Subject: Two-armed robot for our assembly benches

We fill small orders at benches built for people and want a collaborative robot to take over some of the places. It needs two arms with five-finger hands, and a head with two cameras. We expect to take 50 a year and can pay about €60,000 each, without the hands.

Each arm must carry 3 kg at its tool face: the hand weighs 1.3 kg, the part up to 1.7 kg. Each tool face must reach the middle line 500 mm in front of the base and 200 mm above the bench. An elbow must be able to move aside while its hand stays still. We need 0.1 mm repeatability, and 1 m/s at a stretched arm's tool face when nobody is near. Beside a person, the limits are 250 mm/s and 140 N, with stops to PL d. No cable may hang outside between shoulder and wrist. The head should turn 75° to each side and tilt 25° up and down.

The bench has four M12 threads, 220 mm apart across and 358 mm front to back. The base, controls included, may cover 500 x 650 mm, not counting cables and a loose control station. A shelf limits the head to 900 mm above the bench. The bench takes 140 kg. With empty hands, the robot must stand safely until it is bolted down. Supply is 230 V, 10 A, with 1.5 kW allowed. Tool faces follow ISO 9409-1-50-4-M6. The hall is dry and heated.

A damaged arm must come off whole, without opening a joint.

A small machine-building shop will make it. Fifty a year won't repay hardened production tooling, and there is one test bench, so joints must be run in before they reach the robot.

# The design

## What a level arm asks

The hardest static case is one arm stretched level with hand and part. About the shoulder lift axis J2, I estimate 5.9 kg·m for the links, 1.1 for the hand and 1.6 for the part. That is 8.6 × 9.81 = 84 N·m. The same sum gives 37 N·m at the elbow and 12 N·m at the wrist. Link weights remain to be checked on a scale.

## Bringing each hand to the middle

Shoulder to elbow is 300 mm, elbow to wrist 290 and wrist to tool face 190, so an arm reaches 780 mm from J2. Where the shoulders stand decides whether both hands reach the middle line.

| Choice | Taken | Set aside |
|---|---|---|
| First arm axis | 45° off the middle plane, forward and up; the point on the middle line is 702 mm from J2 | Straight sideways from the same centre: 886 mm away, beyond 780 |
| Axes per arm | Seven | Six: placing the hand fixes the elbow |
| Gearing | Strain wave, 100:1 | Planetary with 3 arcmin play: 0.00087 × 780 = 0.7 mm |
| Shoulder reducer | Size 25, rated 87 N·m | Size 20, rated 52 N·m |
| Sensing contact | Two encoders and motor current | Fourteen torque sensors, for cost |
| Base plate | 20 mm steel | 40 mm: 35 kg more, 169 kg in all |

The spine leans forward 30°. Its foot stands well back on the plate while the shoulders and neck come forward over the work.

## A joint that is finished on the bench

Reducer, frameless motor, bearing, brake, encoders and drive board form one hollow cartridge. It is run in alone, then slid into its link. That suits a single test bench if it can take 50 × 14 = 700 joints a year, about three each working day; the run-in time is still to be worked out. The reducer's crossed roller bearing carries the next link.

Motor torque below is multiplied by 100 and by 65% efficiency; brake torque by 100.

| Joints | Needed, N·m | Joint rated / peak | Motor gives | Brake holds |
|---|---|---|---|---|
| J1, J2 | 79, 84 | 87 / 150 | 130 | 130 |
| J3, J4 | 37 | 52 / 80 | 58 | 70 |
| J5, J6 | 12 | 24 / 45 | 29 | 40 |
| J7, part 100 mm off axis | 1.7 | 7.8 / 28 | 11 | 20 |

The reducers set the ratings. Each brake holds at least 1.5 times the load but, friction aside, slips below the joint's peak.

One encoder ring turns with the motor and one with the output. Their difference, read with the motor current, senses contact.

## Links and a frame that carry the arms

Each arm repeats one pattern three times: a swan-neck bracket on a roll joint, then a housing with two barrels at right angles. The neck leaves room for the next link to fold back. The same pieces serve both arms.

A welded 100 x 60 x 4 box spine carries both shoulders. With both arms at peak, its foot sees about 2 × 150 + 2 × 28 kg × 9.81 × 0.42 m = 530 N·m. Divided by 22,900 mm³, with the box's rounded corners, that is 23 MPa, against S235's yield strength of 235 MPa. Fatigue in the foot's welds and the cast necks must still be calculated.

The risers' outer edges are the tipping edges. Risers that ended at the plate's front edge and 135 mm from the middle would be too small. With both empty arms straight ahead, the centre of mass would lie an estimated 19 mm behind that front edge. Both arms stretched to one side would move it up to 2 × (5.9 + 1.1) kg·m / 121 kg = 116 mm, which leaves 19 mm there too.

So both risers reach 70 mm further forward and 70 mm further out. Forward that gives at least 19 + 70 = 89 mm, as their added 13 kg draws the centre of mass back. Sideways, at 134 kg, it moves 104 mm, and the risers end 205 mm from the middle, which leaves 101 mm. One bar of 120 x 50 x 645 mm serves both sides: it is turned over, and has its threads in both faces.

With parts in the hands, 134 kg × 9.81 × 0.089 m - 3.4 kg × 9.81 × 0.89 m = 87 N·m is left. Both shoulder joints at peak add 2 × (150 - 84) = 132 N·m, which could tip it. So it is bolted down before it works.

## Making fifty a year without hard tools

| Pieces | Material | Process | What it asks of the shape |
|---|---|---|---|
| Brackets, link housings | Aluminium A356 | Sand cast, milled | Draft on the brackets; cored rooms; machined seats |
| Shoulder block | Aluminium 6061-T6 | Milled | Flat faces |
| Arm seats and bases, sleeves, flanges, motor housings | Aluminium 6061-T6 | Turned | Round outlines, drilled holes |
| Rotor shafts | Steel C45 | Turned, ground | Separate bearing journal |
| Base plate, frame plates | Mild steel S235 | Laser cut | Flat outlines |
| Spine | Mild steel S235 | Sawn, welded | Straight box |
| Risers | Aluminium 6061-T6 | Sawn | Rectangular bar |
| Connector panel, seam post | Steel DC01 | Laser cut, bent | One thickness, straight folds |
| Chest, back, pedestal shells | ABS V0 | Vacuum formed | 3 mm wall, tapered sides |
| Arm and head covers, lugs, feet | PA12 | Powder printed | No knife edges |
| Joint rings | TPU | Turned from tube | Plain section |

Only the four large covers get forming tools. The small ones are printed, so they need none.

Reducers, motors, brakes, bearings, encoders, hands, servos, cameras and controller modules are bought.

## Seven cores through the middle

Two power cores and five thin ones run loose in a 4.8 mm bundle from board to board. They pass cable tubes with a bore of 13 or 8 mm and the brackets' cored necks. The 18 x 7 mm plugs can't pass those tubes, so cores are threaded first and their contacts snapped in afterwards. Couplings sit under the bracket lids and behind the bending drives. On the arms, only the hand's short lead shows, beyond the wrist.

## Controls, stops and head

The pedestal holds the supplies, contactors, computer and filter. Fuse block, safety relay and buffer battery sit on the frame. Sockets, switch and fans are on an earthed steel panel, so no wire ends on a removable cover.

A stop ramps the drives down within 0.3 s. The brakes drop at 0.4 s, and motor power is cut at 0.5 s. A two-channel safety relay supervises this.

Two small servos give the head ±90° of pan and ±30° of tilt. The cameras stand 130 mm apart.

## Building it, and changing an arm

1. Bolt risers, plate and frame together; add block, arm seats, modules and panel.
2. Fit the chest, then the head as a unit.
3. Build each arm aside from its base outward, and put it through the chest's 120 mm hole. The base is 115 mm at its widest.
4. Clamp and couple the arm from behind, then fit the hand.
5. Fit the back and pedestal covers.

To change an arm, remove four back-cover screws, four clamp screws and one coupling. The front table bolts lie inside the pedestal, so its covers go on after bolting down.

## Check against the brief

| Target | Verdict |
|---|---|
| 3 kg per arm | To be tested; on estimated weights, J2 has only 3% in hand |
| Tool faces reach the middle line | Met: 702 of 780 mm |
| Elbow moves aside | Met by the seventh axis |
| 0.1 mm repeatability | To be tested |
| 1 m/s | 90°/s × 780 mm gives 1.2 m/s; to be tested loaded |
| 250 mm/s, 140 N, PL d | To be validated; the limits depend on software. The relay has guard inputs, but a device that detects a person nearby isn't in the model yet and must be chosen |
| No outside cable, shoulder to wrist | Met |
| Head 75° and 25° | Met: 90° and 30° |
| M12 pattern, ISO tool face | Met for all holes, the recess and the tool face, which is a 63 mm step, 6 mm high; the flange's full 80 mm would miss the standard. Its own screws sit on the lower rim, clear of the step |
| Base 500 x 650 mm | Met: 450 x 645 mm |
| Head below 900 mm | Met: about 785 mm at full tilt |
| 140 kg | Not shown yet: 134 kg estimated, 137 with a part in each hand, which leaves only 2%; if the scale shows more than 140, base plate or risers must get lighter |
| Stands unbolted | To be tested: the estimated margins are 89 mm forward and 101 mm sideways |
| 230 V, 10 A, 1.5 kW | To be tested; the two supplies could deliver 2 kW together, so the drive supply is limited to 19 A. If they are 90% efficient, they then draw at most (19 × 48 + 400) / 0.9 = 1,458 W |
| Arm comes off whole | Met |
| Dry, heated hall | Suits the pedestal's open air slots; how warm loaded drives get under their covers is to be tested |
| No hardened tooling; joints run in first | Met, but one bench's capacity is open |
| €60,000 | Not costed; printed and formed covers and the missing torque sensors serve it |

Two more weak spots remain. Leaving out torque sensors makes contact sensing depend on friction in the gears. Each joint's friction must be measured cold and warm at run-in, and its spread taken off the torque limit; joints that still let contact pass 140 N get torque sensors, at extra cost. I accept that the one-piece chest comes off only after both arms and the head.

## What comes next

The model that follows has no torque sensors; 2 will show whether any joint needs them. Its release waits for all four steps and the open points above.

1. Weigh the arms and the whole robot, and repeat both tipping sums.
2. Measure friction and contact force on a first robot.
3. Test speed under load, repeatability and mains power, with the drive supply limited to 19 A.
4. Cost the robot without its hands against €60,000.

design.py (build123d, millimetres) builds the pieces and their assembly, and ends with product, the parts list, where each made piece names the folder of its shop programs. Part 1 of 4:

FILE: design.py
"""Dual-arm collaborative robot: two seven-axis arms with five-finger hands on a leaning torso with a stereo head."""
import math
from functools import cache
from types import SimpleNamespace as Sizes

from build123d import *


# ---------------------------------------------------------------- skeleton and pose
PLATE_W, PLATE_BACK_W, PLATE_T, PLATE_FRONT, PLATE_BACK = 450, 372, 20, -210, 326
RISER_H = 50
EDGE_BREAK, SLOT_BREAK = 0.5, 0.3  # on the cut edges of base plate and risers, and of the fan slots
DECK = RISER_H + PLATE_T
LEAN, SPLAY = 30, 45  # the torso's lean; each J1 axis off the middle plane
SHOULDER_Y, SHOULDER_Z = -19, 441  # where the two J1 axes meet
J1_SEAT = 256
FLANGE_Z = 59  # J7 seat to the tool face
NECK_Y, TILT_Z = -234, 690
POSE = {"right": (-6, 30, 13, 76, -62, -91, -2), "left": (135, -37, -42, -24, 16, -59, 106)}
TRAVEL = (180, 105, 180, 115, 180, 110, 180)
SPEED = (90, 90, 120, 120, 180, 180, 180)
PAN_TRAVEL, TILT_TRAVEL = 90, 30

# ---------------------------------------------------------------- joints
# Rear ends of the drives, each shared by two joint sizes
LARGE = Sizes(name="large", journal=20, bearing="6804", race=32, race_w=7, race_split=23.8, coil_room=5.5, shaft_bore=16.5, tube=15, tail_bearing="6702", tail_race=21, tail_w=4, brake=50, brake_l=14,
              post=3, post_pcd=63, post_l=20, post_af=5.5, board=72, pad_r=22, loop=9, track=27, encoder=40, lead=2, lead_way=8, lead_r=28, grams=(150, 25, 14, 6, 3.4))
SMALL = Sizes(name="small", journal=15, bearing="6802", race=24, race_w=5, race_split=17.9, coil_room=4.5, shaft_bore=11.5, tube=10, tail_bearing="6700", tail_race=15, tail_w=4, brake=36, brake_l=12,
              post=2.5, post_pcd=45, post_l=18, post_af=4.5, board=53, pad_r=18, loop=7.5, track=20, encoder=31, lead=1.4, lead_way=6, lead_r=20, grams=(70, 12, 9, 4, 2))
# Strain wave units and frameless motors at catalogue sizes, z = 0 at the flange's seat
# The units are ordered with a spigot and three threads at the rear, and with gap seals on the input, which drag no more than 0.1 N m; sizes 25 and 20 are the high-torque version.
# rated: the motor's torque x 100 x 0.65, or the unit's rating if that is less. Each brake holds 1.5 times the level, loaded arm, and slips below its joint's peak.
J25 = Sizes(size=25, ring=122, od=115, ft=9, pcd=102, n=12, m=4, body=90, depth=27.5, out_z=21, length=55.5, bore=29, shaft=35, out_d=76, out_pcd=57, out_n=12, out_m=4, in_d=42, in_pcd=35.5,
            motor=76, stack=26, coil=5, gap_d=51, rotor_bore=40, rim=2, motor_nm=2, brake="large", brake_nm=1.3, rear=LARGE, rated=87, peak=150, unit_nm=87, grams=(1428, 420, 200, 280, 165, 155))
J20 = Sizes(size=20, ring=102, od=95, ft=8, pcd=84, n=12, m=3, body=74, depth=25.5, out_z=19, length=51.5, bore=21, shaft=26, out_d=62, out_pcd=46, out_n=8, out_m=4, in_d=34, in_pcd=27.5,
            motor=60, stack=18, coil=4.5, gap_d=43, rotor_bore=33, rim=1.8, motor_nm=0.9, brake="medium", brake_nm=0.7, rear=LARGE, rated=52, peak=80, unit_nm=52, grams=(938, 276, 120, 122, 92, 87))
J17 = Sizes(size=17, ring=96, od=84, ft=7, pcd=74, n=12, m=3, body=64, depth=28.5, out_z=20, length=56.5, bore=19, shaft=24, out_d=54, out_pcd=40, out_n=12, out_m=3, in_d=32, in_pcd=25.5,
            motor=50, stack=14, coil=4, gap_d=35, rotor_bore=26, rim=1.6, motor_nm=0.45, brake="small", brake_nm=0.4, rear=SMALL, rated=24, peak=45, unit_nm=24, grams=(680, 200, 105, 70, 54, 52))
J14 = Sizes(size=14, ring=82, od=74, ft=7, pcd=64, n=8, m=3, body=54, depth=26, out_z=19, length=52.5, bore=14, shaft=18, out_d=45, out_pcd=34, out_n=8, out_m=3, in_d=27, in_pcd=20.5,
            motor=40, stack=14, coil=3.6, gap_d=25.5, rotor_bore=18, rim=1.5, motor_nm=0.17, brake="light", brake_nm=0.2, rear=SMALL, rated=7.8, peak=28, unit_nm=7.8, grams=(483, 142, 74, 52, 30, 34))
AXES = (J25, J25, J20, J20, J17, J17, J14)
RATIO = 100
RUN_GAP = 0.8  # between a blue ring and the link that turns past it
SLIP, PRESS, BOND, FINE_BOND, RING_STRETCH = 0.04, 0.02, 0.06, 0.03, 1  # on the diameter: pilot, pressed pin, bonded seat, bonded seat of an encoder, blue ring
JOURNAL_OVER, SEAT_OVER = 0.01, 0.024  # over a bearing's size: ground journal, bonded seat
ROTOR_FLANGE, FLUTE, INPUT_THREAD, ROTOR_TAIL, ENCODER_HUB, ENCODER_T = 3.5, 12, 5.5, 5, 7.5, 2.5
SHIELD_T, SHIELD_PILOT, BRAKE_EAR, BOARD_T, TUBE_WALL, HUB_SUNK, HUB_PROUD, HUB_LIP, DOWEL = 5, 1.5, 2, 1.6, 1, 3, 6, 1, 3
ENCODER_SHIM, DISC_FLOAT, FLAT_PLAY = 0.5, 0.7, 0.2  # the shim that sets the encoder's gap; the brake disc's end play to each side, and its play across the flats
TIE_AT, POST_AT, LEAD_SLOT_AT, BRAKE_LEAD_AT, READ_HEADS_AT = 60, 90, 150, 5, (90, 142)  # degrees round a drive
MOTOR_PLUG_AT, BRAKE_PLUG_AT, SENSOR_PLUG_AT, BUS_IN_AT, BUS_OUT_AT = 270, 125, 350, 15, 165  # likewise
BUSH_WALL, MOTOR_PLUG, MOTOR_PINS = 0.3, (11.5, 5.2, 15), 3.5  # the plug is an Amass MR30
CLIP_EAR, MAINS_CLIP_EAR, CLIP_T = 9, 12, 2  # a P-clip's screw beside its eye, and the foot under the screw
CLIPS = {"Cable clip": (7, 6, 3, CLIP_EAR), "Harness clip": (4.8, 4, 3, CLIP_EAR), "Mains clip": (7, 6, 4, MAINS_CLIP_EAR)}  # the eye, its height, the screw and its place
# The harness is seven loose, finely stranded FEP cores that twist about each other: 1.5 mm2 for the motors, 0.25 mm2 for the rest.
# The two thick cores lie between +24V and the two safety cores. Colour, diameter, place in the bundle
CORES = {"+48V": ("red", 2.2, -0.15, 1.1), "GND": ("black", 2.2, -0.15, -1.1), "ENABLE": ("yellow", 1.1, -1.75, 0.55), "BRAKE": ("#8040c0", 1.1, -1.75, -0.55),
         "+24V": ("orange", 1.1, 1.5, -1.05), "CANH": ("white", 1.1, 1.5, 1.05), "CANL": ("blue", 1.1, 1.1, 0)}
BUNDLE, BUNDLE_BEND, PAD_SPREAD = 4.8, 7, 2.4  # the bundle's diameter and bend radius; how much wider its pattern is at a board's solder holes
PLUG, PLUG_EAR, PLUG_EAR_T, PLUG_POST = (18, 13, 7), Vector(13, -10.5), 2, 12  # each half of a harness coupling; the socket's screw

# ---------------------------------------------------------------- links
# A limb is a swan-neck bracket on a roll joint, and a bulb that holds the bending joint and the next roll joint.
# reach: roll seat to bending axis; offset: bending seat off the arm's line; length: bending axis to the next roll seat.
# lid_from, lid_tail: where the blade's lid begins, and its width there. web: the metal under the output screws of foot and blade.
# duct: three points (z, y) on the middle of the neck's cored room, which stays above the foot screws' seat; hollow: its width and height along them
# A row is one section: (z, y) of its inner edge, (z, y) of its outer edge, width, fullness inside, fullness outside.
SHOULDER = Sizes(name="Shoulder", roll=J25, bend=J25, next=J20, reach=129, offset=66, length=151, crown=42, lid_from=51, lid_tail=44, web=9, duct=[(37, 20), (46, 68), (74, 103)],
                 hollow=[(44, 10), (46, 11), (46, 12), (42, 13), (34, 13), (30, 12)],
                 neck=[(19, -60, 22, 63, 122, 2, 2), (31, -48, 28, 68, 123, 2.2, 2.1), (38, -20, 31, 74, 124, 3.2, 2.4), (44, 16, 36, 82, 124, 5, 2.8),
                       (52, 48, 44, 92, 124, 7, 3.4), (61, 67, 55, 101, 124, 9, 4), (76, 77, 73, 107, 124, 10, 4.5)],
                 bulb=[(66, 60, -67, 44, 130, 2, 2), (72, 58, -74, 0, 139, 2, 2.2), (78, 57, -60, -54, 142, 2, 2.4), (86, 56, -10, -77, 142, 2, 2.3),
                       (98, 54, 50, -72, 132, 2, 2.1), (120, 52, 104, -57, 112, 2, 2)])
ELBOW = Sizes(name="Elbow", roll=J20, bend=J20, next=J17, reach=149, offset=70, length=137, crown=39, lid_from=72, lid_tail=50, web=8, duct=[(34, 16), (54, 68), (104, 105)],
              hollow=[(42, 12), (58, 14), (72, 18), (64, 18), (38, 15), (32, 12)],
              neck=[(18, -50, 20, 52, 102, 2, 2), (29, -40, 27, 57, 103, 2.2, 2.1), (38, -16, 32, 65, 104, 3.2, 2.4), (49, 16, 40, 77, 104, 5, 2.8),
                    (62, 48, 51, 90, 104, 7, 3.4), (76, 69, 67, 102, 104, 9, 4), (95, 80, 91, 108, 104, 10, 4.5)],
              bulb=[(54, 62, -57, 50, 109, 2, 2), (61, 57, -68, 4, 121, 2, 2.2), (68, 54, -57, -50, 126, 2, 2.4), (77, 52, -12, -71, 126, 2, 2.3),
                    (88, 50, 44, -69, 120, 2, 2.1), (106, 49, 92, -57, 106, 2, 2)])
WRIST = Sizes(name="Wrist", roll=J17, bend=J17, next=J14, reach=153, offset=70, length=131, crown=39, lid_from=80, lid_tail=50, web=7, duct=[(35, 14), (59, 67), (112, 105)],
              hollow=[(35, 12), (52, 15), (72, 19), (68, 20), (38, 15), (32, 12)],
              neck=[(18, -47, 20, 49, 96, 2, 2), (29, -37, 28, 54, 97, 2.2, 2.1), (39, -14, 34, 62, 98, 3.2, 2.4), (52, 16, 43, 75, 98, 5, 2.8),
                    (67, 47, 56, 89, 98, 7, 3.4), (83, 68, 74, 102, 98, 9, 4), (104, 79, 100, 108, 98, 10, 4.5)],
              bulb=[(51, 62, -53, 50, 103, 2, 2), (58, 55, -64, 4, 115, 2, 2.2), (66, 51, -54, -46, 120, 2, 2.4), (75, 48, -12, -66, 120, 2, 2.3),
                    (87, 45, 42, -64, 114, 2, 2.1), (106, 42, 92, -49, 94, 2, 2)])
LIMBS = (SHOULDER, ELBOW, WRIST)
COVER_WALL, SHELL_FLOOR, SEAM, GLUE_LINE = 2.5, 2.5, 0.4, 0.2
SHELL_LAP, LAP_PLAY, BULB_SEAM, COLLAR_SEAM, SEAM_GROOVE = 2.5, 0.3, 36, 18, 0.8  # the halves' lap; seam lines behind the roll rings and the J1 rings
SLEEVE_WEB, CAST_DRAFT, LID_NOSE, LID_POST = 6, 2.5, 8, 9
BARREL_WALL, BARREL_FLANGE, BARREL_LAND, PAD_D, PAD_H = 4.5, 13, 12, 11, 4
SLEEVE_D, SLEEVE_BORE, SLEEVE_PCD, FLANGE_T, SLEEVE_PORT_Z, SLEEVE_SEAM = 80, 64, 72, 9, 39, 22
CONVERTER_SCREWS, CONVERTER_SOCKET = [(-16, 19), (16, 19), (0, -25)], 16
ISO_PCD, ISO_FACE, ISO_STEP, ISO_RECESS, ISO_PIN = 50, 63, 6, 31.5, 6  # ISO 9409-1-50-4-M6; the step's height is chosen
PIN_HEAD, PIN_LAND, PIN_WAIST = 7, 1.5, 4.5  # the diamond pin in the flange's 6 H7 hole
PIN_SHANK, PIN_SHANK_L, PIN_SUNK, PIN_HOLE_L, PIN_VENT = 8, 10, 0.2, 10.5, 4  # its shank in the adapter, and the hole for air and a drift
ADAPTER_T, HAND_SPIGOT, HAND_SPIGOT_L, HAND_SCREWS_AT = 11, 68, 8, 20

HAND_FLANGE, HAND_WRIST, HAND_WRIST_L, HAND_GROOVES, HAND_RIBS = 11, 64, 44, (24, 28), 16
PALM = [(40, -27, 27, 58, 2.2, 2.2), (60, -20, 25, 68, 3, 2.6), (90, -17, 22, 86, 4, 3), (118, -14, 19, 92, 6, 4), (140, -12, 15, 90, 6, 6)]
FINGERS = {"index": (33, 138), "middle": (11, 144), "ring": (-11, 139), "little": (-33, 128)}  # knuckles of a right hand: x, z
PHALANX = (46, 28, 24)
FINGER_W, FINGER_R, ROD_R, ROD_AT, ROD_T = 14, 7.5, 5, 130, 1.5
SPREAD_PIVOT, SPREAD_ARM = 16, 6
THUMB_AT, THUMB_OUT, THUMB_UP, THUMB_LEAN = (22, -22, 56), 20, 18, 62
FLEX_TRAVEL, THUMB_TRAVEL, SPREAD_TRAVEL, OPPOSE_FROM = 76, 56, 17, 20
# knuckle and middle joint of each finger; opposition and flexion of the thumb
GRIP = {"right": {"index": (42, 70), "middle": (38, 70), "ring": (48,), "little": (40,), "thumb": (16, 24)},
        "left": {"index": (4, 8), "middle": (50, 65), "ring": (58,), "little": (58,), "thumb": (3, 2)}}
TOOL_PORT = {"right": 90, "left": 0}  # where the tool plug stands, round the hand

# ---------------------------------------------------------------- body and head
SHELL_WALL, SHELL_DRAFT, TORSO_GAP = 3, 3, 0.8
# Level sections: z, front y, back y, width, fullness in front, fullness behind.
TORSO = [(170, 6, 215, 258, 3.6, 2.2), (240, -46, 206, 280, 3.2, 2.4), (300, -104, 190, 305, 3, 2.4), (360, -172, 170, 330, 2.9, 2.6), (420, -228, 146, 342, 2.9, 2.8),
         (480, -260, 102, 330, 3, 2.4), (540, -267, 30, 296, 3.1, 2.1), (590, -248, -36, 250, 3.1, 2), (620, -222, -82, 184, 2.9, 2), (638, -160, -128, 44, 2.3, 2)]
SEAM_AHEAD = 18  # the seam of chest and back, before the spine's rear face
STUB = [(135, 106), (210, 72), (J1_SEAT - 1, 64)]  # the shoulder's flare: distance along J1, radius
BLEND, BLEND_FROM, BLEND_TO = 26, 170, 410  # flare into chest: width, and the angles round J1 at which it runs out
BLEND_SUNK, BLEND_LIP = 0.4, 0.9  # it starts under the flare's skin, and ends on the chest in a blunt edge
HEM_TO, HEM_T = 150, 1.2  # behind the blend the flare's rim is blunt: the angle at which that runs out, and its thickness along the radius
SHIELD_LINE = [(62, 680), (54, 590), (112, 430), (96, 350), (26, 268)]  # half of the blue trim from the front: x, z
TRIM_W, TRIM_T, ARM_HOLE, NECK_HOLE = 8, 1.2, 120, 49
PEDESTAL_W, PEDESTAL_TAPER, PEDESTAL_NARROW, PEDESTAL_ROUND = 444, 3, 4.2, 16
PEDESTAL = [(-208, DECK), (-198, 122), (-20, 205), (120, 300), (288, 300), (322, DECK)]  # side outline: y, z
RECESS = [(160, -240), (154, -68), (88, -25)]  # half outline from above, at its top: x, y
RECESS_ROUND, RECESS_DRAFT = 10, 4
AIR_GAP, AIR_FRONT_W, AIR_SIDE = 8, 268, (80, 230)  # under the recess wall and the flanks
PEDESTAL_FEET, FOOT_SCREWS, FOOT_INSERT_Z, SPINE_WAY, SPINE_WAY_Y = (-5, 60), [(-16, -7), (-16, 7)], 20, (170, 140), 95
TOE_X, TOE_SCREW_Y, TOE_PITCH, SHOE_T, FOOT_T = 177, (-172, -75), 24, 11, 6
SOCKETS = {"Mains": (205, 205, 20), "Network": (220, 158, 16)}  # on the left flank: y, z, thread
FAN, FAN_T, FAN_GUARD_T, FAN_PITCH, FAN_SLOT, FAN_X, STOP_X, REAR_Z, FITTING_PITCH = 80, 25, 1.5, 71.5, (58, 5), 48, -128, 220, 40
# The connector panel lines the rear of the pedestal. Places on its back are x and the height over the fans' middle; those on its wings are y and z
PANEL_T, PANEL_TOP, PANEL_CORNER, PANEL_BROW, SILL, TONGUE, WING_FOOT, WING_FOOT_W, WING_NOSE = 2, 272, 12, 20, (190, 14), (60, 200), (232, 290), 20, (176, 134)
REAR_SCREWS, TONGUE_SCREW, WING_SCREW, WING_BOLTS = [(15, -76), (15, -124), (140, -76)], (15, 215), (260, 96), [(168, 242), (165, 278)]
REAR_WINDOW, REAR_WINDOW_Y, REAR_WINDOW_ROUND, CLINCH_HOLE = (304, 110), -7, 10, 5.4
MAINS_BOX, MAINS_BOX_DEPTH, MAINS_BOX_SCREWS, MAINS_OUT, PANEL_EARTHS = (92, -35, 42), 112, [(97, -30), (97, 37), (143, 37)], (110, -48), [(106, 0), (140, -48)]
SEAM_POST, SEAM_POST_T, SEAM_POST_HEEL, SEAM_POST_SCREWS, CLEAT, CLEAT_Z, CLEAT_PLAY = (60, 185), 3, -3, [(-18, -10), (18, -10)], (10, 55, 90), 135, 0.3
SAFETY_THREAD, STATION, STATION_AT, STATION_BUTTONS, COIL_AT, COIL_R = 16, (68, 150, 54), (-190, 510), (48, 8, -22, -52), (-20, 480), 90
NECK = [(534, 29), (575, 36), (615, 32), (655, 27.5), (672.5, 28)]  # z, radius
NECK_BALL, NECK_SCREW_Z = 33, 640
NECK_TIP_Z, NECK_TIP_END = 550, (27, 572)  # the neck ends on the chest in a blunt edge, which runs out at this x, z
NAPE = [(606, 32, 32, 61), (630, 20, 28, 47), (646, 7, 26.5, 33), (664, 0, 26, 26.5)]  # the neck's blend into the back: z, middle behind the neck, half width, half length
# z above the tilt axis, front y, back y, width, fullness in front, fullness behind
HEAD = [(-2, -24, 24, 52, 2, 2), (3, -52, 42, 120, 2.1, 2), (16, -73, 52, 176, 2.3, 2.1), (34, -85, 59, 206, 2.3, 2.1), (50, -90, 62, 218, 2.3, 2.1),
        (59, -82, 55, 198, 2.3, 2.1), (71, -57, 32, 128, 2.1, 2), (77, -24, -2, 32, 2, 2)]
HEAD_SEAM, VISOR = 48, [(-22, 35), (-41, 7), (-55, 3)]  # the visor's edge from the side: y, z
CHIN_Y, CHIN_R = -57, 135  # the same edge from below

# Frame, controller and head mechanism
RISER_X, RISER_W, RISER_Y, RISER_SCREWS, TABLE_BOLTS = 110, 120, (PLATE_FRONT - 70, 365), (92, 306), (-14, 344)
SPINE_W, SPINE_D, SPINE_WALL, SPINE_CLIP_Z, FEED_CLIPS, NETWORK_CLIP_Z, FRAME_T = 100, 60, 4, -230, (40, 100), -270, 10
FOOT, FOOT_BOLTS, TOP_PLATE, TOP_BOLTS, TOP_DOWELS = (180, 140), (144, 104), (160, 90), (132, 60), [(-68, 0), (68, 0)]
BLOCK_BACK, BLOCK_FACE, BLOCK_T, BLOCK_WINDOW, BLOCK_WINDOW_Z, BLOCK_SCREWS = 45, 128, 104, (96, 38), 80, (30, 114)
LIFTING_EYE, LIFTING_THREAD = (64, 80), 12  # for two eye bolts DIN 580 M12
BASE_D, BASE_FLOOR, BASE_PCD, BASE_SPIGOT, BASE_PILOT, BASE_PORT, BASE_PORT_Z, BASE_DOWEL_R = 102, 10, 72, 20, 3, 22, 31, 22
LIP_D, LIP_T, LIP_ANGLE, LIP_DOWEL_R, DOWEL_HOLE = 108, 3.5, 15, 48, 5
CLAMP_D, CLAMP_W, CLAMP_PLAY, CLAMP_GAP, CLAMP_EAR, CLAMP_SCREWS = 138, 16, 1, 2, 26, (120, 8)  # the screws' seats lie high on the arch, clear of the groove
CROSS_PLATE, CROSS_T, CROSS_AT, CHEST_BOLTS, BACK_BOLTS, NAPE_BOLT = (264, 90), 5, -120, (244, 66), (85, -100), (60, 185)
DRIVER_WAY, DRIVER_WAY_Y = 22, -84  # notches in the cross plate, in line with the block's lower screws
SHELF_T, SHELF_Z, SHELF_W, SHELF_BEND = 6, 562, 80, 6
NECK_TUBE, NECK_BORE, NECK_FLOOR, NECK_TOP, NECK_PCD, PAN_PCD, PAN_HORN_PCD = 44, 32, 6, 648, 36, 38, 17
NECK_SOCKET, NECK_SPIGOT, NECK_SPIGOT_L, NECK_WAY, NECK_LOCK_Z, NECK_LOCKS, NECK_DOWEL = 16, 30, 15, 22, 8, (70, 110), (0, -18.5)
YOKE_LEGS, YOKE_T, YOKE_W, YOKE_X, YOKE_DROP, TILT_HORN_PCD, TILT_TOP = (30, 40), 5, 24, 14, 32, 12, 25
CAMERA_X, CAMERA_Y, CAMERA_Z, CAMERA_PITCH, CAMERA_BAR, CAMERA_BAR_T, CAMERA_BAR_BACK = 65, -44, 35, 16, 156, 3, 24
LENS_L, WINDOW_D, WINDOW_T, WINDOW_Y = 20, 18, 1, -66.5
HEAD_SCREWS, SERVO_SCREWS, VISION_SCREWS = [(-56, -22), (56, -22), (-56, 14), (56, 14)], [(-6, 0), (6, 0)], [(-30, -22), (30, -22)]
HEAD_CABLE_WAY = (-20, 0)
# Controller modules: middle x, y; length, width, height; grams; what is bought. Each is a plain case with two ears and no terminals
MODULES = {"Drive supply": (0, 42, 300, 85, 41, 1800, "enclosed power supply 230 V to 48 V, 1600 W, with its output current limit set to 19 A"),
           "Logic supply": (128, 170, 43, 130, 86, 550, "compact enclosed power supply for fan air, 230 V to 24 V, 400 W"),
           "Control computer": (-136, 164, 56, 120, 110, 1300, "fanless industrial computer with disk, 24 V 40 W"),
           "Safety contactor": (-76, 272, 46, 44, 85, 450, "two contactors in series with mirror contacts and precharge, 48 V 40 A"),
           "Brake chopper": (0, 272, 50, 44, 70, 600, "brake chopper with resistor, 48 V 40 A, and two arm outlets, each fused 15 A"),
           "Bus gateway": (-143, 272, 30, 44, 70, 150, "EtherCAT to CAN FD gateway, 24 V 3 W"),
           "Mains filter": (100, 272, 90, 44, 50, 400, "mains filter with earth tabs, 250 V 10 A")}
# Those on the frame, from the spine's rear face; the battery lies on the cross plate
FRAME_MODULES = {"Fuse block": (0, -366, 44, 50, 45, 120, "fuse block, eight ways of 24 V: safety relay 6 A, computer 3 A, two arms and head servos 2 A, gateway and two fans 1 A"),
                 "Safety relay": (0, -280, 60, 70, 60, 300, "programmable two-channel safety relay, PL d, 24 V 6 W: stop, guard, hold-to-run and selector inputs, monitored reset, "
                                  "timed and test-pulsed 2 A outputs, safe speed and torque limits over two CAN lines"),
                 "Buffer battery": (0, -128, 120, 56, 60, 800, "DC buffer module with NiMH battery, charger and fuse, 24 V 2 Ah, 10 A")}
MODULE_EAR, EARTHS, FRAME_EARTH = 12, [(165, 165), (165, 145), (165, 208)], (-80, -145)

# ---------------------------------------------------------------- screws: pitch, clearance hole, head diameter, key
METRIC = {2: (0.4, 2.4, 3.8, 1.5), 2.5: (0.45, 2.9, 4.5, 2), 3: (0.5, 3.4, 5.5, 2.5), 4: (0.7, 4.5, 7, 3), 6: (1, 6.6, 10, 5), 8: (1.25, 9, 13, 6), 10: (1.5, 11, 16, 8), 12: (1.75, 13.5, 18, 10)}


# ================================================================ sculpted bodies
def eased(rows, count):
    """Rows at even steps, on curves through the given ones that never overshoot."""
    steps = [math.dist(a[:5], b[:5]) ** 0.7 for a, b in zip(rows, rows[1:])]
    rates = [[(v - u) / h for u, v in zip(a, b)] for a, b, h in zip(rows, rows[1:], steps)]
    slopes = [rates[0], *([2 * p * q / (p + q) if p * q > 0 else 0 for p, q in zip(a, b)] for a, b in zip(rates, rates[1:])), rates[-1]]
    out = []
    for i in range(count):
        s, k = i * sum(steps) / (count - 1), 0
        while k < len(steps) - 1 and s > steps[k]:
            s, k = s - steps[k], k + 1
        t, h = s / steps[k], steps[k]
        out.append([(1 + 2 * t) * (1 - t) ** 2 * a + t * (1 - t) ** 2 * h * p + t * t * (3 - 2 * t) * b + t * t * (t - 1) * h * q
                    for a, b, p, q in zip(rows[k], rows[k + 1], slopes[k], slopes[k + 1])])
    return out


def girth(row, draft, count=28):
    """Points round one section, a superellipse between its inner and outer edge; draft: degrees on its flanks, and on its other two sides."""
    z_in, y_in, z_out, y_out, width, full_in, full_out = row
    middle, half = Vector(0, y_in + y_out, z_in + z_out) / 2, Vector(0, y_out - y_in, z_out - z_in) / 2
    points = []
    for k in range(count):
        c, s = math.cos(2 * math.pi * k / count), math.sin(2 * math.pi * k / count)
        n = full_out if s > 0 else full_in
        c, s = (v * (abs(c) ** n + abs(s) ** n) ** (-1 / n) for v in (c, s))
        wide, deep = width / 2 - abs(s) * half.length * math.radians(draft[0]), half.length - abs(c) * width / 2 * math.radians(draft[1])
        points.append(middle + Vector(c * wide, 0, 0) + half.normalized() * s * deep)
    return points


def inset(rings, wall):
    """The sections of the room that lies one wall inside these."""
    out = []
    for i, ring in enumerate(rings):
        before, after, quarter = rings[max(i - 1, 0)], rings[min(i + 1, len(rings) - 1)], len(ring) // 4
        middle = (ring[0] + ring[2 * quarter]) / 2
        axis = (ring[0] - middle).cross(ring[quarter] - middle).normalized()
        normals = [(ring[(k + 1) % len(ring)] - ring[k - 1]).cross(after[k] - before[k]).normalized() for k in range(len(ring))]
        normals = [n * (-1 if normals[0].X > 0 else 1) for n in normals]
        rise = wall * sum(n.dot(axis) for n in normals) / len(ring)
        level = [n - axis * n.dot(axis) for n in normals]
        out.append([p + axis * rise + v.normalized() * (wall - rise * n.dot(axis)) / max(v.length, 0.3) for p, n, v in zip(ring, normals, level)])
    return out


def sculpt(rows, wall=0, count=17, draft=(0, 0)):
    """A smooth solid through rows; with a wall, the room inside it."""
    rings = [girth(row, draft) for row in (eased(rows, count) if count > len(rows) else rows)]
    sections = []
    for ring in inset(rings, wall) if wall else rings:
        way = (8 * (ring[1] - ring[-1]) - ring[2] + ring[-2]) / 12
        sections.append(Face(Wire([Edge.make_spline([*ring, ring[0]], [way, way * 0.99], parameters=list(range(len(ring) + 1)), scale=False)])))
    with BuildPart() as form:
        loft(sections)
    return form.part


def level(rows):
    return [(z, front, z, back, *rest) for z, front, back, *rest in rows]


@cache
def bracket_form(index, wall=0):
    """Round foot, swan neck, and a crowned blade with a round end."""
    limb = LIMBS[index]
    foot, tip, low, high = limb.roll.ring / 2, limb.bend.ring / 2 + 1, limb.offset + limb.bend.ft + 3, limb.offset + limb.crown
    rows = [(4, -foot, 4, foot, 2 * foot, 2, 2), *limb.neck]
    for angle in (-20, 0, 20, 40, 55, 68, 78, 85):
        s, c = math.sin(math.radians(angle)), math.cos(math.radians(max(angle, 0)))
        z, middle, half = limb.reach + tip * s, (low + high) / 2, (high - low) / 2
        rows.append((z, middle - half * (1 - s ** 10) ** 0.1, z, middle + half * (1 - abs(s) ** 4.5) ** (1 / 4.5), 2 * tip * c, 4 + 6 * c * c, 2.8 + 1.7 * c * c))
    return sculpt(rows[4:-2] if wall else rows, wall, 19 if wall else 31, (0, CAST_DRAFT))


@cache
def bulb_form(index, wall=0):
    """An elbow that swells between the bending ring and the next roll ring."""
    limb = LIMBS[index]
    top, end, y, z = limb.bend.ring / 2, limb.next.ring / 2, limb.offset + 2, limb.length + 2
    return sculpt([(top, y, -top, y, 2 * top, 2, 2), *limb.bulb, (z, end, z, -end, 2 * end, 2, 2)], wall)


def j1_frame(side):
    """z along the J1 axis, from where both meet; side is 1 for the left arm."""
    lean, splay = math.radians(LEAN), math.radians(SPLAY)
    axis = Vector(side * math.sin(splay), -math.cos(splay) * math.cos(lean), math.cos(splay) * math.sin(lean))
    return Plane((0, SHOULDER_Y, SHOULDER_Z), x_dir=Vector(0, 0, 1).cross(axis).cross(axis), z_dir=axis).location


LEANING = Pos(0, SHOULDER_Y, SHOULDER_Z) * Rot(LEAN, 0, 0)  # z up the spine, y out of the back
FACING = Pos(0, SHOULDER_Y, SHOULDER_Z) * Rot(90 - LEAN, 0, 0)  # z midway between the arms
SPINE_TOP = (FACING * Pos(0, 0, BLOCK_BACK - FRAME_T)).position
SPINE = Pos(SPINE_TOP) * Rot(LEAN, 0, 0)
SPINE_L = (SPINE_TOP.Z - DECK - FRAME_T) / math.cos(math.radians(LEAN))
FOOT_Y = SPINE_TOP.Y + SPINE_L * math.sin(math.radians(LEAN))
SPINE_REAR = (LEANING.inverse() * Pos(SPINE_TOP)).position.Y + SPINE_D / 2
BACK = LEANING * Pos(0, SPINE_REAR, 0) * Rot(90, 0, 0) * Rot(0, 180, 0)  # the spine's rear face: y up the spine, z out of the back
TORSO_SEAM = Plane(BACK).offset(-SEAM_AHEAD)


def seam_y(z):
    return TORSO_SEAM.origin.Y + (TORSO_SEAM.origin.Z - z) * math.tan(math.radians(LEAN))


@cache
def torso_form(side, wall=0):
    """The form of the chest (-1) or the back (1), widest at the seam; the other half of it is cut away later."""
    rows = []
    for z, front, back, width, *fullness in eased(TORSO, 21):
        depth = abs((back if side > 0 else front) - seam_y(z))
        rows.append((z, seam_y(z) - depth, z, seam_y(z) + depth, width, fullness[side > 0], fullness[side > 0]))
    return sculpt(rows, wall, draft=(SHELL_DRAFT, 0))


def pedestal_side(wall=0, rounded=True):
    """The side outline; it runs on below the deck."""
    below = [(a[0] + (a[0] - b[0]) * 40 / (b[1] - a[1]), DECK - 40) for a, b in (PEDESTAL[:2], PEDESTAL[:-3:-1])]
    with BuildSketch(Plane.YZ) as side:
        Polygon(below[1], *PEDESTAL[-2:0:-1], below[0], align=None)
        if wall:
            offset(amount=-wall, kind=Kind.INTERSECTION)
        if rounded:
            fillet(side.vertices().sort_by(Axis.Y)[2:], 24 - wall)
    return side.sketch


def flank(y, z, wall=0):
    """The pedestal's left flank at that place, z outward."""
    back, up = math.tan(math.radians(PEDESTAL_NARROW)), math.tan(math.radians(PEDESTAL_TAPER))
    return Plane((PEDESTAL_W / 2 - (y - PEDESTAL[0][0]) * back - (z - DECK) * up, y, z), x_dir=(-back, 1, 0), z_dir=(1, back, up)).offset(-wall)


def rear_wall(x, up=0):
    (y1, z1), (y0, z0) = PEDESTAL[-2:]
    middle = Vector(x, y0 + (y1 - y0) * (REAR_Z - z0) / (z1 - z0), REAR_Z)
    return Plane(middle + Vector(0, y1 - y0, z1 - z0).normalized() * up, x_dir=(-1, 0, 0), z_dir=(0, z1 - z0, y0 - y1))


@cache
def pedestal_form(wall=0):
    """A tapered wedge with two toes."""
    with BuildPart() as form:
        extrude(pedestal_side(wall), amount=PEDESTAL_W, dir=(1, 0, 0))
        split(bisect_by=flank(0, DECK, wall), keep=Keep.BOTTOM)
        fillet(form.faces().sort_by(Axis.X)[-1].edges().sort_by(Axis.Z)[1:], PEDESTAL_ROUND - wall)
        with BuildSketch(Plane((0, 0, PEDESTAL[2][1] + 10), x_dir=(-1, 0, 0), z_dir=(0, 0, -1))) as recess:
            Polygon(*RECESS, *[(-x, y) for x, y in RECESS[::-1]], align=None)
            fillet(recess.vertices().sort_by(Axis.Y)[2:], 55)
            if wall:
                offset(amount=wall, kind=Kind.INTERSECTION)
        extrude(amount=PEDESTAL[2][1], taper=RECESS_DRAFT, mode=Mode.SUBTRACT)
        mirror(about=Plane.YZ)
        rim = [e for f in form.faces() if abs(f.normal_at().Z - math.sin(math.radians(RECESS_DRAFT))) < 0.003 for e in f.edges() if e.center().Z > DECK - 30]
        fillet([e for e in rim if rim.count(e) == 1], RECESS_ROUND - wall)
    return form.part


# ================================================================ features
UP, DOWN = (Align.CENTER, Align.CENTER, Align.MIN), (Align.CENTER, Align.CENTER, Align.MAX)
FLIP, HALF_TURN = Rot(0, 180, 0), Rot(0, 0, 180)


def polar(radius, angle, z=0):
    return Vector(radius * math.cos(math.radians(angle)), radius * math.sin(math.radians(angle)), z)


def circle_of(pcd, count, z=0, start=0):
    return [polar(pcd / 2, start + 360 * k / count, z) for k in range(count)]


def corners(size, z=0, y=0):
    return [Vector(a * size[0] / 2, y + b * size[1] / 2, z) for a, b in ((-1, -1), (1, -1), (1, 1), (-1, 1))]


def from_below(points):
    return [Pos(p) * FLIP for p in points]


def chamfered(*points):
    """A turned outline from corners (diameter, z) or (diameter, z, chamfer), as (radius, z)."""
    outline, plain = [], [Vector(p[0] / 2, p[1]) for p in points]
    for k, (point, at) in enumerate(zip(points, plain)):
        outline += [at + (plain[i % len(plain)] - at).normalized() * point[2] for i in (k - 1, k + 1)] if len(point) > 2 else [at]
    return [(round(p.X, 4), round(p.Y, 4)) for p in outline]


def section(outline):
    with BuildSketch(Plane.XZ) as half:
        Polygon(*outline, align=None)
    return half.sketch


def turned(*points):
    with BuildPart() as part:
        revolve(section(chamfered(*points)), Axis.Z)
    return part.part


def ring_section(bore, outside, low, high):
    return section([(bore / 2, low), (outside / 2, low), (outside / 2, high), (bore / 2, high)])


def tap_drill(m):
    return round(m - METRIC[m][0] + 0.001, 2 if m < 8 else 1)


def thread_depth(m):
    return {2.5: 6, 3: 8, 4: 9, 6: 12, 8: 18, 12: 24}[m]


def drill_depth(m):
    return thread_depth(m) + math.ceil(4 * METRIC[m][0]) / 2


def tapped(m):
    """A blind tapped hole at each place."""
    CounterBoreHole(tap_drill(m) / 2, m / 2, thread_depth(m), drill_depth(m))


def clear(m):
    return METRIC[m][1]


def bored(diameter, depth):
    Cylinder(diameter / 2, depth, align=DOWN, mode=Mode.SUBTRACT)


# ================================================================ joint drives
def stations(j):
    """Where things lie along a drive, and its derived diameters."""
    input_end = j.out_z + 1 - j.length
    rotor_top = input_end - ROTOR_FLANGE - 3
    rotor_end = rotor_top - j.stack - 2.5
    shield = rotor_end - j.rear.coil_room
    brake = shield - SHIELD_T
    encoder = brake - j.rear.brake_l - 0.5
    return Sizes(input_end=input_end, stack=rotor_top - 0.5, rotor_top=rotor_top, rotor_end=rotor_end, bearing=rotor_end - 1 - j.rear.race_w, shield=shield, brake=brake,
                 encoder=encoder, tail=encoder + ENCODER_HUB - ROTOR_TAIL, board=brake - BRAKE_EAR - j.rear.post_l, tie_pcd=(j.motor + j.body) / 2, hub=j.shaft + 5,
                 lead_r=min(j.rear.lead_r, j.motor / 2 - j.rim - 0.5), dowel=polar(j.out_pcd / 2, 0),
                 head_room=math.ceil(j.pcd + METRIC[j.m][2] + 2), head_z=j.ft + j.m + 1, throat=math.ceil(j.out_pcd + METRIC[j.out_m][2] + 3))


def output_bolts(j, z):
    """Set half a pitch round, so that the harness passes between two heads."""
    return circle_of(j.out_pcd, j.out_n, z, 180 / j.out_n)


def motor_housing_outline(j):
    s, outside = stations(j), j.body - 0.5
    return chamfered((j.motor, s.shield, 0.5), (outside, s.shield, 0.5), (outside, -j.depth, 0.5), (j.motor - 2, -j.depth, 0.5), (j.motor - 2, s.stack), (j.motor, s.stack))


def make_motor_housing(j):
    with BuildPart() as housing:
        revolve(section(motor_housing_outline(j)), Axis.Z)
        with PolarLocations(stations(j).tie_pcd / 2, 3, TIE_AT):
            Hole(clear(3) / 2, 2 * j.length)
    return housing.part


def end_shield_outline(j):
    """The reducer locates the rotor, so the bearing finds its own depth in this seat and is bonded there."""
    s, r, outside = stations(j), j.rear, j.body - 0.5
    return chamfered((r.race - 4, s.brake, 0.3), (outside, s.brake, 0.5), (outside, s.shield, 0.3), (j.motor - SLIP, s.shield), (j.motor - SLIP, s.shield + SHIELD_PILOT, 0.3),
                     (r.race + 3, s.shield + SHIELD_PILOT), (r.race + 3, s.rotor_end - 1, 0.3), (r.race + SEAT_OVER, s.rotor_end - 1, 0.3), (r.race + SEAT_OVER, s.bearing - 0.5), (r.race - 4, s.bearing - 0.5))


def lead_slot_r(j):
    """The middle of the slot's round end."""
    return (stations(j).lead_r + j.rear.lead_r) / 2 - 0.5


def lead_slot(j, wall=0):
    """Open to the rim, so that the stator's leads are laid in with their plugs on."""
    with BuildSketch(Plane.XY.offset(stations(j).brake)) as slot:
        SlotArc(Edge.make_line(polar(lead_slot_r(j), LEAD_SLOT_AT), polar(j.body / 2, LEAD_SLOT_AT)), j.rear.lead_way - 2 * wall)
    return slot.sketch


def make_end_shield(j):
    with BuildPart() as shield:
        revolve(section(end_shield_outline(j)), Axis.Z)
        with PolarLocations(stations(j).tie_pcd / 2, 3, TIE_AT):
            Hole(clear(3) / 2, 2 * j.length)
        with PolarLocations(j.rear.post_pcd / 2, 3, POST_AT):
            Hole(j.rear.post / 2, 2 * j.length)
        extrude(lead_slot(j), amount=j.length, dir=(0, 0, 1), mode=Mode.SUBTRACT)
    return shield.part


def make_lead_bush(j):
    """Edging that lines the slot."""
    with BuildPart() as bush:
        extrude(lead_slot(j), amount=SHIELD_T, dir=(0, 0, 1))
        extrude(lead_slot(j, BUSH_WALL), amount=SHIELD_T, dir=(0, 0, 1), mode=Mode.SUBTRACT)
        Cylinder(j.body / 2 - 1, 2 * j.length, align=DOWN, mode=Mode.INTERSECT)
    return bush.part


def rotor_flange_d(j):
    return max(j.in_pcd + METRIC[3][2], j.rotor_bore + 4)


def rotor_shaft_outline(j, stock=0):
    """Screwed to the reducer's input and piloted in its bore; the journal is ground to k5."""
    s, r, flange = stations(j), j.rear, rotor_flange_d(j)
    tail, hub, seat, journal = r.journal - 1.5 - FINE_BOND, r.journal - 0.5 - SLIP, j.rotor_bore - SLIP, r.journal + JOURNAL_OVER + 2 * stock
    return chamfered((r.shaft_bore, s.tail), (tail, s.tail, 0.3), (tail, s.tail + ROTOR_TAIL), (hub, s.tail + ROTOR_TAIL), (hub, s.bearing - 0.5), (journal, s.bearing - 0.25),
                     (journal, s.rotor_end - 1), (r.journal + 1.4, s.rotor_end - 1), (r.journal + 1.4, s.rotor_end), (seat, s.rotor_end, 0.2), (seat, s.rotor_top),
                     (j.rotor_bore + 2, s.rotor_top), (j.rotor_bore + 2, s.input_end - ROTOR_FLANGE), (flange, s.input_end - ROTOR_FLANGE), (flange, s.input_end, 0.3),
                     (j.bore - SLIP, s.input_end), (j.bore - SLIP, s.input_end + 10, 0.5), (r.shaft_bore, s.input_end + 10))


def rotor_screws(j):
    return circle_of(j.in_pcd, 3, stations(j).input_end - ROTOR_FLANGE, 90)


def flutes(j):
    """The middles of the ways for the screws' heads."""
    return circle_of(max(j.in_pcd - 6, j.rear.journal) + FLUTE, 3, stations(j).input_end - ROTOR_FLANGE, 90)


def brake_flats(r):
    """Across the two flats in the brake's hub; the shaft's are FLAT_PLAY less."""
    return r.journal - 1.25


def make_rotor_shaft(j):
    with BuildPart() as shaft:
        revolve(section(rotor_shaft_outline(j)), Axis.Z)
        with BuildSketch(Plane.XY.offset(stations(j).bearing - 0.5)):
            with PolarLocations((brake_flats(j.rear) - FLAT_PLAY) / 2, 2):
                Rectangle(2, j.rear.journal, align=(Align.MIN, Align.CENTER))
        extrude(amount=-j.length, mode=Mode.SUBTRACT)
        with Locations(*flutes(j)):
            bored(FLUTE, flutes(j)[0].Z - stations(j).rotor_end + 1)
        with Locations(*rotor_screws(j)):
            Cylinder(clear(3) / 2, ROTOR_FLANGE, align=UP, mode=Mode.SUBTRACT)
    return shaft.part


def encoder_hub_outline(r):
    """Bonded on the rotor's tail against the shim; it carries the motor's encoder ring, and inside it the cable tube's rear bearing."""
    seat, floor, tail, top = r.tail_race + SEAT_OVER, r.tail_w - ENCODER_T, r.journal - 1.5, ENCODER_HUB - ENCODER_SHIM
    return chamfered((seat, -ENCODER_T, 0.3), (r.journal + 3 - FINE_BOND, -ENCODER_T, 0.3), (r.journal + 3 - FINE_BOND, 0), (r.journal + 4, 0), (r.journal + 4, top, 0.3),
                     (tail, top, 0.3), (tail, floor), (seat, floor))


def make_encoder_hub(r):
    with BuildPart() as hub:
        revolve(section(encoder_hub_outline(r)), Axis.Z)
    return hub.part


def make_encoder_shim(r):
    """Chosen from 0.1 to 1.0 in steps of 0.1, by the depth from the board posts to the rotor's shoulder, for a gap of 0.5 over the read heads."""
    with BuildPart() as shim:
        revolve(ring_section(r.journal - 1.4, r.journal + 3, 0, ENCODER_SHIM), Axis.Z)
    return shim.part


def output_hub_outline(j):
    """Bonded into the reducer's output against its shoulder; it pilots the next link, and the cable tube stops under its lip."""
    hub, low, lip = stations(j).hub, j.out_z - HUB_SUNK, j.out_z + HUB_PROUD
    seat, way_in = j.rear.tube + JOURNAL_OVER + FINE_BOND, j.rear.tube - 2 * TUBE_WALL
    return chamfered((j.shaft + 1, low), (hub - 1 - SLIP, low, 0.3), (hub - 1 - SLIP, j.out_z), (hub - SLIP, j.out_z), (hub - SLIP, lip + HUB_LIP, 0.8),
                     (way_in, lip + HUB_LIP), (way_in, lip), (seat, lip), (seat, j.out_z + 1.5, 0.3), (j.shaft + 1, j.out_z + 1.5))


def make_output_hub(j):
    with BuildPart() as hub:
        revolve(section(output_hub_outline(j)), Axis.Z)
    return hub.part


def cable_tube_ends(j):
    return stations(j).encoder - 5.5, j.out_z + HUB_PROUD


def make_cable_tube(j):
    """Ground outside; it turns with the output, and runs in a ball bearing beside its encoder ring."""
    with BuildPart() as tube:
        revolve(ring_section(j.rear.tube - 2 * TUBE_WALL, j.rear.tube + JOURNAL_OVER, *cable_tube_ends(j)), Axis.Z)
    return tube.part


def joint_ring_outline(j):
    """Soft, and stretched over the reducer's flange by twice what it grows when warm."""
    return chamfered((j.od - RING_STRETCH, 0, 0.5), (j.ring, 0, 0.5), (j.ring, j.ft, 0.5), (j.od - RING_STRETCH, j.ft, 0.5))


def make_joint_ring(j):
    with BuildPart() as ring:
        revolve(section(joint_ring_outline(j)), Axis.Z)
    return ring.part


def bus_holes(r, angle):
    """Where each core of a pigtail is soldered, on the board as it lies face up, and the hole's size."""
    return {net: (polar(r.pad_r + u * PAD_SPREAD, 180 - angle) + polar(v * PAD_SPREAD, 90 - angle), core - 0.3) for net, (_, core, u, v) in CORES.items()}


def motor_holes(r):
    return {f"PHASE{phase}": (Vector(MOTOR_PINS * (k - 1), -r.lead_r - 1.5), 1.8) for k, phase in enumerate("UVW")}


def make_drive_board(r):
    with BuildPart() as board:
        with BuildSketch():
            Circle(r.board / 2)
            Circle(r.tube / 2 - TUBE_WALL, mode=Mode.SUBTRACT)
            with PolarLocations(r.post_pcd / 2, 3, POST_AT):
                Circle(r.post / 2 + 0.1, mode=Mode.SUBTRACT)
            for holes in (bus_holes(r, BUS_IN_AT), bus_holes(r, BUS_OUT_AT), motor_holes(r)):
                for at, diameter in holes.values():
                    with Locations(at):
                        Circle(diameter / 2, mode=Mode.SUBTRACT)
        extrude(amount=BOARD_T)
    return board.part


def make_reducer_housing(j):
    with BuildPart() as housing:
        revolve(section(chamfered((j.in_d + 1, -j.depth - 2), (j.motor - 2 - SLIP, -j.depth - 2, 0.3), (j.motor - 2 - SLIP, -j.depth), (j.body - SLIP, -j.depth, 0.5),
                                  (j.body - SLIP, 0), (j.od, 0), (j.od, j.ft), (j.body, j.ft), (j.body, j.out_z - 1, 0.8), (j.out_d + 0.2, j.out_z - 1),
                                  (j.out_d + 0.2, 2.2), (j.shaft + 0.2, 2.2), (j.shaft + 0.2, -j.depth), (j.in_d + 1, -j.depth))), Axis.Z)
        with PolarLocations(j.pcd / 2, j.n):
            Hole(j.m / 2 + 0.25, j.length)
        with Locations(*from_below(circle_of(stations(j).tie_pcd, 3, -j.depth, TIE_AT))):
            bored(3, 11)
    return housing.part


def make_reducer_output(j):
    s = stations(j)
    with BuildPart() as output:
        revolve(section(chamfered((j.shaft + 0.9, 2.3), (j.out_d, 2.3), (j.out_d, j.out_z, 0.5), (s.hub - 1, j.out_z), (s.hub - 1, j.out_z - HUB_SUNK - 0.3),
                                  (j.shaft + 0.9, j.out_z - HUB_SUNK - 0.3))), Axis.Z)
        with Locations((0, 0, j.out_z)):
            with Locations(*output_bolts(j, 0)):
                bored(j.out_m, 8)
            with Locations(s.dowel):
                bored(DOWEL + SLIP, DOWEL_HOLE)
    return output.part


def make_wave_generator(j):
    low = stations(j).input_end
    with BuildPart() as shaft:
        revolve(section(chamfered((j.bore, low), (j.in_d, low), (j.in_d, -j.depth - 0.1), (j.shaft, -j.depth - 0.1), (j.shaft, j.out_z + 1), (j.bore, j.out_z + 1))), Axis.Z)
        with Locations(*from_below(circle_of(j.in_pcd, 6, low, 90))):
            bored(3, INPUT_THREAD)
    return shaft.part


def make_stator(j):
    top = stations(j).stack
    with BuildPart() as stator:
        revolve(ring_section(j.gap_d + 2.6, j.motor - 2 * j.rim, top - j.stack - j.coil, top + j.coil), Axis.Z)
        chamfer(stator.edges().filter_by(GeomType.CIRCLE), 1)
        revolve(ring_section(j.gap_d, j.motor - BOND, top - j.stack, top), Axis.Z)
    return stator.part

def make_rotor(j):
    s = stations(j)
    with BuildPart() as rotor:
        revolve(ring_section(j.rotor_bore, j.gap_d - 1.2, s.rotor_end, s.rotor_top), Axis.Z)
    return rotor.part


def make_bearing_ring(r, outer):
    with BuildPart() as ring:
        revolve(ring_section(*((r.race_split + 0.1, r.race) if outer else (r.journal, r.race_split)), 0, r.race_w), Axis.Z)
    return ring.part


def make_tail_bearing_ring(r, outer):
    split_d = r.tube + 2
    with BuildPart() as ring:
        revolve(ring_section(*((split_d + 0.1, r.tail_race) if outer else (r.tube, split_d)), 0, r.tail_w), Axis.Z)
    return ring.part


def make_brake_body(r):
    with BuildPart() as brake:
        with BuildSketch():
            with PolarLocations(r.post_pcd / 2 - 3, 3, POST_AT):
                SlotCenterToCenter(6, 7.5)
            with PolarLocations(r.lead_r - 1, 1, BRAKE_LEAD_AT):
                Rectangle(8, 5)
            with PolarLocations(r.post_pcd / 2, 3, POST_AT):
                Circle(clear(r.post) / 2, mode=Mode.SUBTRACT)
        extrude(amount=-BRAKE_EAR)
        revolve(ring_section(r.journal + 5, r.brake, -r.brake_l, 0), Axis.Z)
        revolve(ring_section(r.journal, r.brake - 5, -4.6, -1.9), Axis.Z, mode=Mode.SUBTRACT)
    return brake.part


def make_brake_disc(r):
    """Its hub slides on the rotor's flats, so the disc finds its own place between the friction faces."""
    with BuildPart() as disc:
        with BuildSketch(Plane.XY.offset(ENCODER_HUB - r.brake_l - 0.5 + DISC_FLOAT)):
            Circle(r.journal / 2 + 2)
            with BuildSketch(mode=Mode.SUBTRACT):
                Circle((r.journal - 0.5) / 2)
                Rectangle(brake_flats(r), r.journal, mode=Mode.INTERSECT)
        extrude(amount=r.brake_l + SHIELD_T + r.coil_room - r.race_w - 1 - ENCODER_HUB - 2 * DISC_FLOAT)
        revolve(ring_section(r.journal + 2, r.journal + 6, -4, -2.5), Axis.Z)
        revolve(ring_section(r.journal + 5, r.brake - 6, -4.5, -2), Axis.Z)
    return disc.part


def make_motor_encoder_ring(r):
    with BuildPart() as ring:
        revolve(ring_section(r.journal + 3, r.encoder, -ENCODER_T, 0), Axis.Z)
        revolve(ring_section(r.track + 2, r.encoder, -5.5, -ENCODER_T), Axis.Z)
    return ring.part


def make_output_encoder_ring(r):
    """Its collar stops on the tube bearing's inner ring, which sets it level with the motor's ring."""
    bore = r.tube + JOURNAL_OVER + FINE_BOND
    with BuildPart() as ring:
        revolve(ring_section(bore, r.track, -5.5, -3), Axis.Z)
        revolve(ring_section(bore, r.tube + 1.8, -3, -ENCODER_T), Axis.Z)
    return ring.part


def make_motor_connector():
    """Socket and plug as mated"""
    with BuildPart() as connector:
        Box(*MOTOR_PLUG, align=UP)
        chamfer(connector.edges().filter_by(Axis.Z).group_by(Axis.X)[-1], 1.5)
    return connector.part


def plug_nose(mode):
    with BuildSketch(Plane.XZ) as nose:
        with Locations((0, PLUG[2] / 2)):
            Rectangle(PLUG[0] - 2, PLUG[2] - 2)
        chamfer(nose.vertices().group_by(Axis.Y)[-1], 1.2)
    extrude(nose.sketch, amount=5, mode=mode)


def make_harness_plug():
    """Its cores leave along y."""
    with BuildPart() as plug:
        Box(*PLUG, align=(Align.CENTER, Align.MIN, Align.MIN))
        plug_nose(Mode.ADD)
    return plug.part


def make_harness_socket(ear=True):
    with BuildPart() as socket:
        Box(*PLUG, align=(Align.CENTER, Align.MAX, Align.MIN))
        plug_nose(Mode.SUBTRACT)
        if ear:
            with BuildSketch():
                SlotCenterPoint(PLUG_EAR - (3, 0), PLUG_EAR, 5)
                with Locations(PLUG_EAR):
                    Circle(3.2)
                    Circle(clear(3) / 2, mode=Mode.SUBTRACT)
            extrude(amount=PLUG_EAR_T)
    return socket.part


def read_heads(r):
    """One for each of the board's two controllers, y outward."""
    return [Rot(0, 0, angle - 90) * Pos(0, r.track / 2 + 1) for angle in READ_HEADS_AT]


def make_read_head():
    with BuildPart() as head:
        Box(6, 9, 1.5, align=UP)
    return head.part


def make_post(m, length, flats):
    with BuildPart() as post:
        with BuildSketch():
            RegularPolygon(flats / 2, 6, major_radius=False)
        extrude(amount=length)
        Cylinder(m / 2, 6, align=DOWN)
        with Locations((0, 0, length)):
            bored(m, min(7, length - 0.5))
    return post.part


# ================================================================ links
def bend_seat(limb):
    """The bending drive's frame in its bulb."""
    return Pos(0, limb.offset, 0) * Rot(-90, 0, 0)


def blade_seat(limb):
    return Pos(0, 0, limb.reach) * bend_seat(limb)


def lid_screws(limb):
    """One beyond the output's screws, and one on each side of the harness."""
    return [polar(stations(limb.bend).throat / 2 + 3.5, angle, limb.bend.out_z + limb.web) for angle in (270, 48, 132)]


def blade_coupling(limb):
    return blade_seat(limb) * Pos(0, stations(limb.bend).throat / 2 + PLUG[1], limb.bend.out_z + limb.web)


def cap_screws(limb):
    return circle_of(stations(limb.roll).throat + 8, 2, limb.roll.out_z + limb.web)


def throat_outline(limb, play=0):
    with BuildSketch(Plane.XY.offset(limb.roll.out_z + limb.web)) as throat:
        Circle(stations(limb.roll).throat / 2 - play)
        SlotCenterToCenter(2 * cap_screws(limb)[0].X, 11 - 2 * play)
    return throat.sketch


def output_seat(j, web):
    """What is cut from a link where it sits on a reducer: room for the flange screws and the bearing, the pilot bore, screw and dowel holes."""
    s = stations(j)
    with BuildPart() as seat:
        revolve(section(chamfered((0, 0), (j.ring + 3, 0), (j.ring + 3, j.ft + RUN_GAP), (s.head_room, j.ft + RUN_GAP), (s.head_room, s.head_z), (j.body + 2, s.head_z),
                                  (j.body + 2, j.out_z), (s.hub, j.out_z, 0.4), (s.hub, j.out_z + web + 1), (0, j.out_z + web + 1))), Axis.Z)
        with Locations((0, 0, j.out_z)):
            with Locations(*output_bolts(j, 0)):
                Cylinder(clear(j.out_m) / 2, web + 1, align=UP)
            with Locations(s.dowel):
                Cylinder((DOWEL - PRESS) / 2, web + 1, align=UP)
    return seat.part


@cache
def bracket_blank(index):
    limb = LIMBS[index]
    with BuildPart() as blank:
        add(bracket_form(index))
        with Locations(blade_seat(limb) * Pos(0, 0, limb.bend.ft + RUN_GAP)):
            Cylinder(limb.bend.ring / 2 - 0.5, 10, align=UP)
    return blank.part


def duct_line(limb):
    return Edge.make_three_point_arc(*[(0, y, z) for z, y in limb.duct])


def duct(limb, stock=0):
    """The cored room in the neck, which is the cable's way."""
    arc = duct_line(limb)
    with BuildPart() as way:
        for k, (width, height) in enumerate(limb.hollow):
            along = k / (len(limb.hollow) - 1)
            with BuildSketch(Plane(arc @ along, x_dir=(1, 0, 0), z_dir=arc % along)):
                SlotOverall(width - 2 * stock, height - 2 * stock)
        loft()
    return way.part


def lid_outline(limb, play=0):
    """The pocket for the output's screws and the harness; all round it the casting keeps the blade's full depth."""
    wide, narrow = stations(limb.bend).throat / 2 + 2.5 - play, limb.lid_tail / 2 - play
    tail = Vector(0, limb.reach - limb.lid_from - limb.lid_tail / 2)
    taper = math.degrees(math.asin((wide - narrow) / tail.Y))
    with BuildSketch(Plane(blade_seat(limb)).offset(limb.bend.out_z + limb.web)) as outline:
        with BuildLine():
            ThreePointArc((-wide, -LID_NOSE), (0, -LID_NOSE - wide), (wide, -LID_NOSE))
            ThreePointArc(tail + polar(narrow, taper), tail + (0, narrow), tail + polar(narrow, 180 - taper))
            for side, angle in ((1, taper), (-1, 180 - taper)):
                Line((side * wide, -LID_NOSE), (side * wide, 0))
                RadiusArc((side * wide, 0), polar(wide, angle), -side * wide)
                Line(polar(wide, angle), tail + polar(narrow, angle))
        make_face()
    return outline.sketch


def lid_room(limb, play=0):
    with BuildPart() as room:
        extrude(lid_outline(limb, play), amount=limb.crown, dir=(0, 1, 0))
    return room.part


@cache
def make_bracket(index):
    limb = LIMBS[index]
    with BuildPart() as bracket:
        add(bracket_blank(index))
        add(lid_room(limb), mode=Mode.SUBTRACT)
        extrude(throat_outline(limb), amount=50, mode=Mode.SUBTRACT)
        add(duct(limb), mode=Mode.SUBTRACT)
        add(output_seat(limb.roll, limb.web), mode=Mode.SUBTRACT)
        add(blade_seat(limb) * output_seat(limb.bend, limb.web), mode=Mode.SUBTRACT)
        with Locations(*cap_screws(limb), *[blade_seat(limb) * Pos(p) for p in lid_screws(limb)], blade_coupling(limb) * Pos(PLUG_EAR)):
            bored(3, limb.web + 1)
    return bracket.part


def make_bracket_lid(index):
    limb = LIMBS[index]
    screws = [blade_seat(limb) * Pos(p) for p in lid_screws(limb)]
    with BuildPart() as hollow:
        add(bracket_form(index, COVER_WALL))
        add(lid_room(limb, SEAM + 1.6), mode=Mode.INTERSECT)
        with Locations(*screws):
            Cylinder(LID_POST / 2, 2 * limb.crown, mode=Mode.SUBTRACT)
    with BuildPart() as lid:
        add(bracket_form(index))
        add(lid_room(limb, SEAM), mode=Mode.INTERSECT)
        add(hollow.part, mode=Mode.SUBTRACT)
        with Locations(*[at * Pos(0, 0, 20) for at in screws]):
            CounterBoreHole(clear(3) / 2, 3.2, 14, 21)
    return lid.part


def make_throat_cap(index):
    """Closes the way to the foot screws"""
    limb = LIMBS[index]
    with BuildPart() as hollow:
        Cylinder(stations(limb.roll).throat / 2 + 12, 80, align=UP)
        Box(2 * cap_screws(limb)[0].X - 9.5, limb.roll.ring, 80, align=UP, mode=Mode.INTERSECT)
        add(Pos(0, 0, -3) * bracket_form(index), mode=Mode.INTERSECT)
        with Locations(*output_bolts(limb.roll, limb.roll.out_z + limb.web)):  # room for the heads
            Cylinder(METRIC[limb.roll.out_m][2] / 2 + GLUE_LINE, 2 * (limb.roll.out_m + GLUE_LINE))
    with BuildPart() as cap:
        extrude(throat_outline(limb, SEAM), amount=50)
        add(bracket_form(index), mode=Mode.INTERSECT)
        add(hollow.part, mode=Mode.SUBTRACT)
        with Locations(*[p + Vector(0, 0, 35) for p in cap_screws(limb)]):
            CounterBoreHole(clear(3) / 2, 3.2, 31, 36)
    return cap.part


def barrel_d(j):
    return j.body + 2 + 2 * BARREL_WALL


def barrel_length(limb):
    return limb.offset + barrel_d(limb.next) / 2 + 3


def shell_pads(limb, side):
    """Where a half shell is screwed to the link housing, z outward."""
    spots = [(limb.bend, 28, 0), (limb.bend, -26, 0), (limb.next, 0, limb.length - 46)]
    return [Pos(side * (barrel_d(j) / 2 + PAD_H), y, z) * Rot(0, side * 90, 0) for j, y, z in spots]


def housing_seats(limb):
    return (limb.bend, bend_seat(limb)), (limb.next, Pos(0, 0, limb.length))


@cache
def housing_blank(index):
    limb = LIMBS[index]
    with BuildPart() as blank:
        for (j, seat), length in zip(housing_seats(limb), (barrel_length(limb), limb.length)):
            add(seat * turned((0, -length), (barrel_d(j), -length), (barrel_d(j), -BARREL_FLANGE - 10), (j.od - 1, -BARREL_FLANGE), (j.od - 1, 0), (0, 0)))
        fillet(blank.edges(Select.NEW), 2.5)
        with Locations(*shell_pads(limb, 1), *shell_pads(limb, -1)):
            Cone(PAD_D / 2 + 2, PAD_D / 2, PAD_H + 2, align=DOWN)
        fillet(blank.edges(Select.NEW), 2)
    return blank.part


def housing_room(limb, stock=0, past=1):
    """Both barrels' insides; only the land behind each flange is bored."""
    with BuildPart() as room:
        for (j, seat), length in zip(housing_seats(limb), (barrel_length(limb) + past, limb.length)):
            land = j.body - 2 * stock
            mouth = [(land, past)] if stock else [(land, -0.4), (land + 0.8 + 2 * past, past)]
            add(seat * turned((0, -length), (j.body + 2, -length), (j.body + 2, -BARREL_LAND - 3), (land, -BARREL_LAND + 3 * stock), *mouth, (0, past)))
    return room.part


@cache
def make_link_housing(index):
    """Two barrels at a right angle"""
    limb = LIMBS[index]
    with BuildPart() as housing:
        add(housing_blank(index))
        add(housing_room(limb), mode=Mode.SUBTRACT)
        for j, seat in housing_seats(limb):
            with Locations(*[seat * Pos(p) for p in circle_of(j.pcd, j.n)]):
                tapped(j.m)
        with Locations(*shell_pads(limb, 1), *shell_pads(limb, -1)):
            bored(3, PAD_H + BARREL_WALL + 1)
    return housing.part
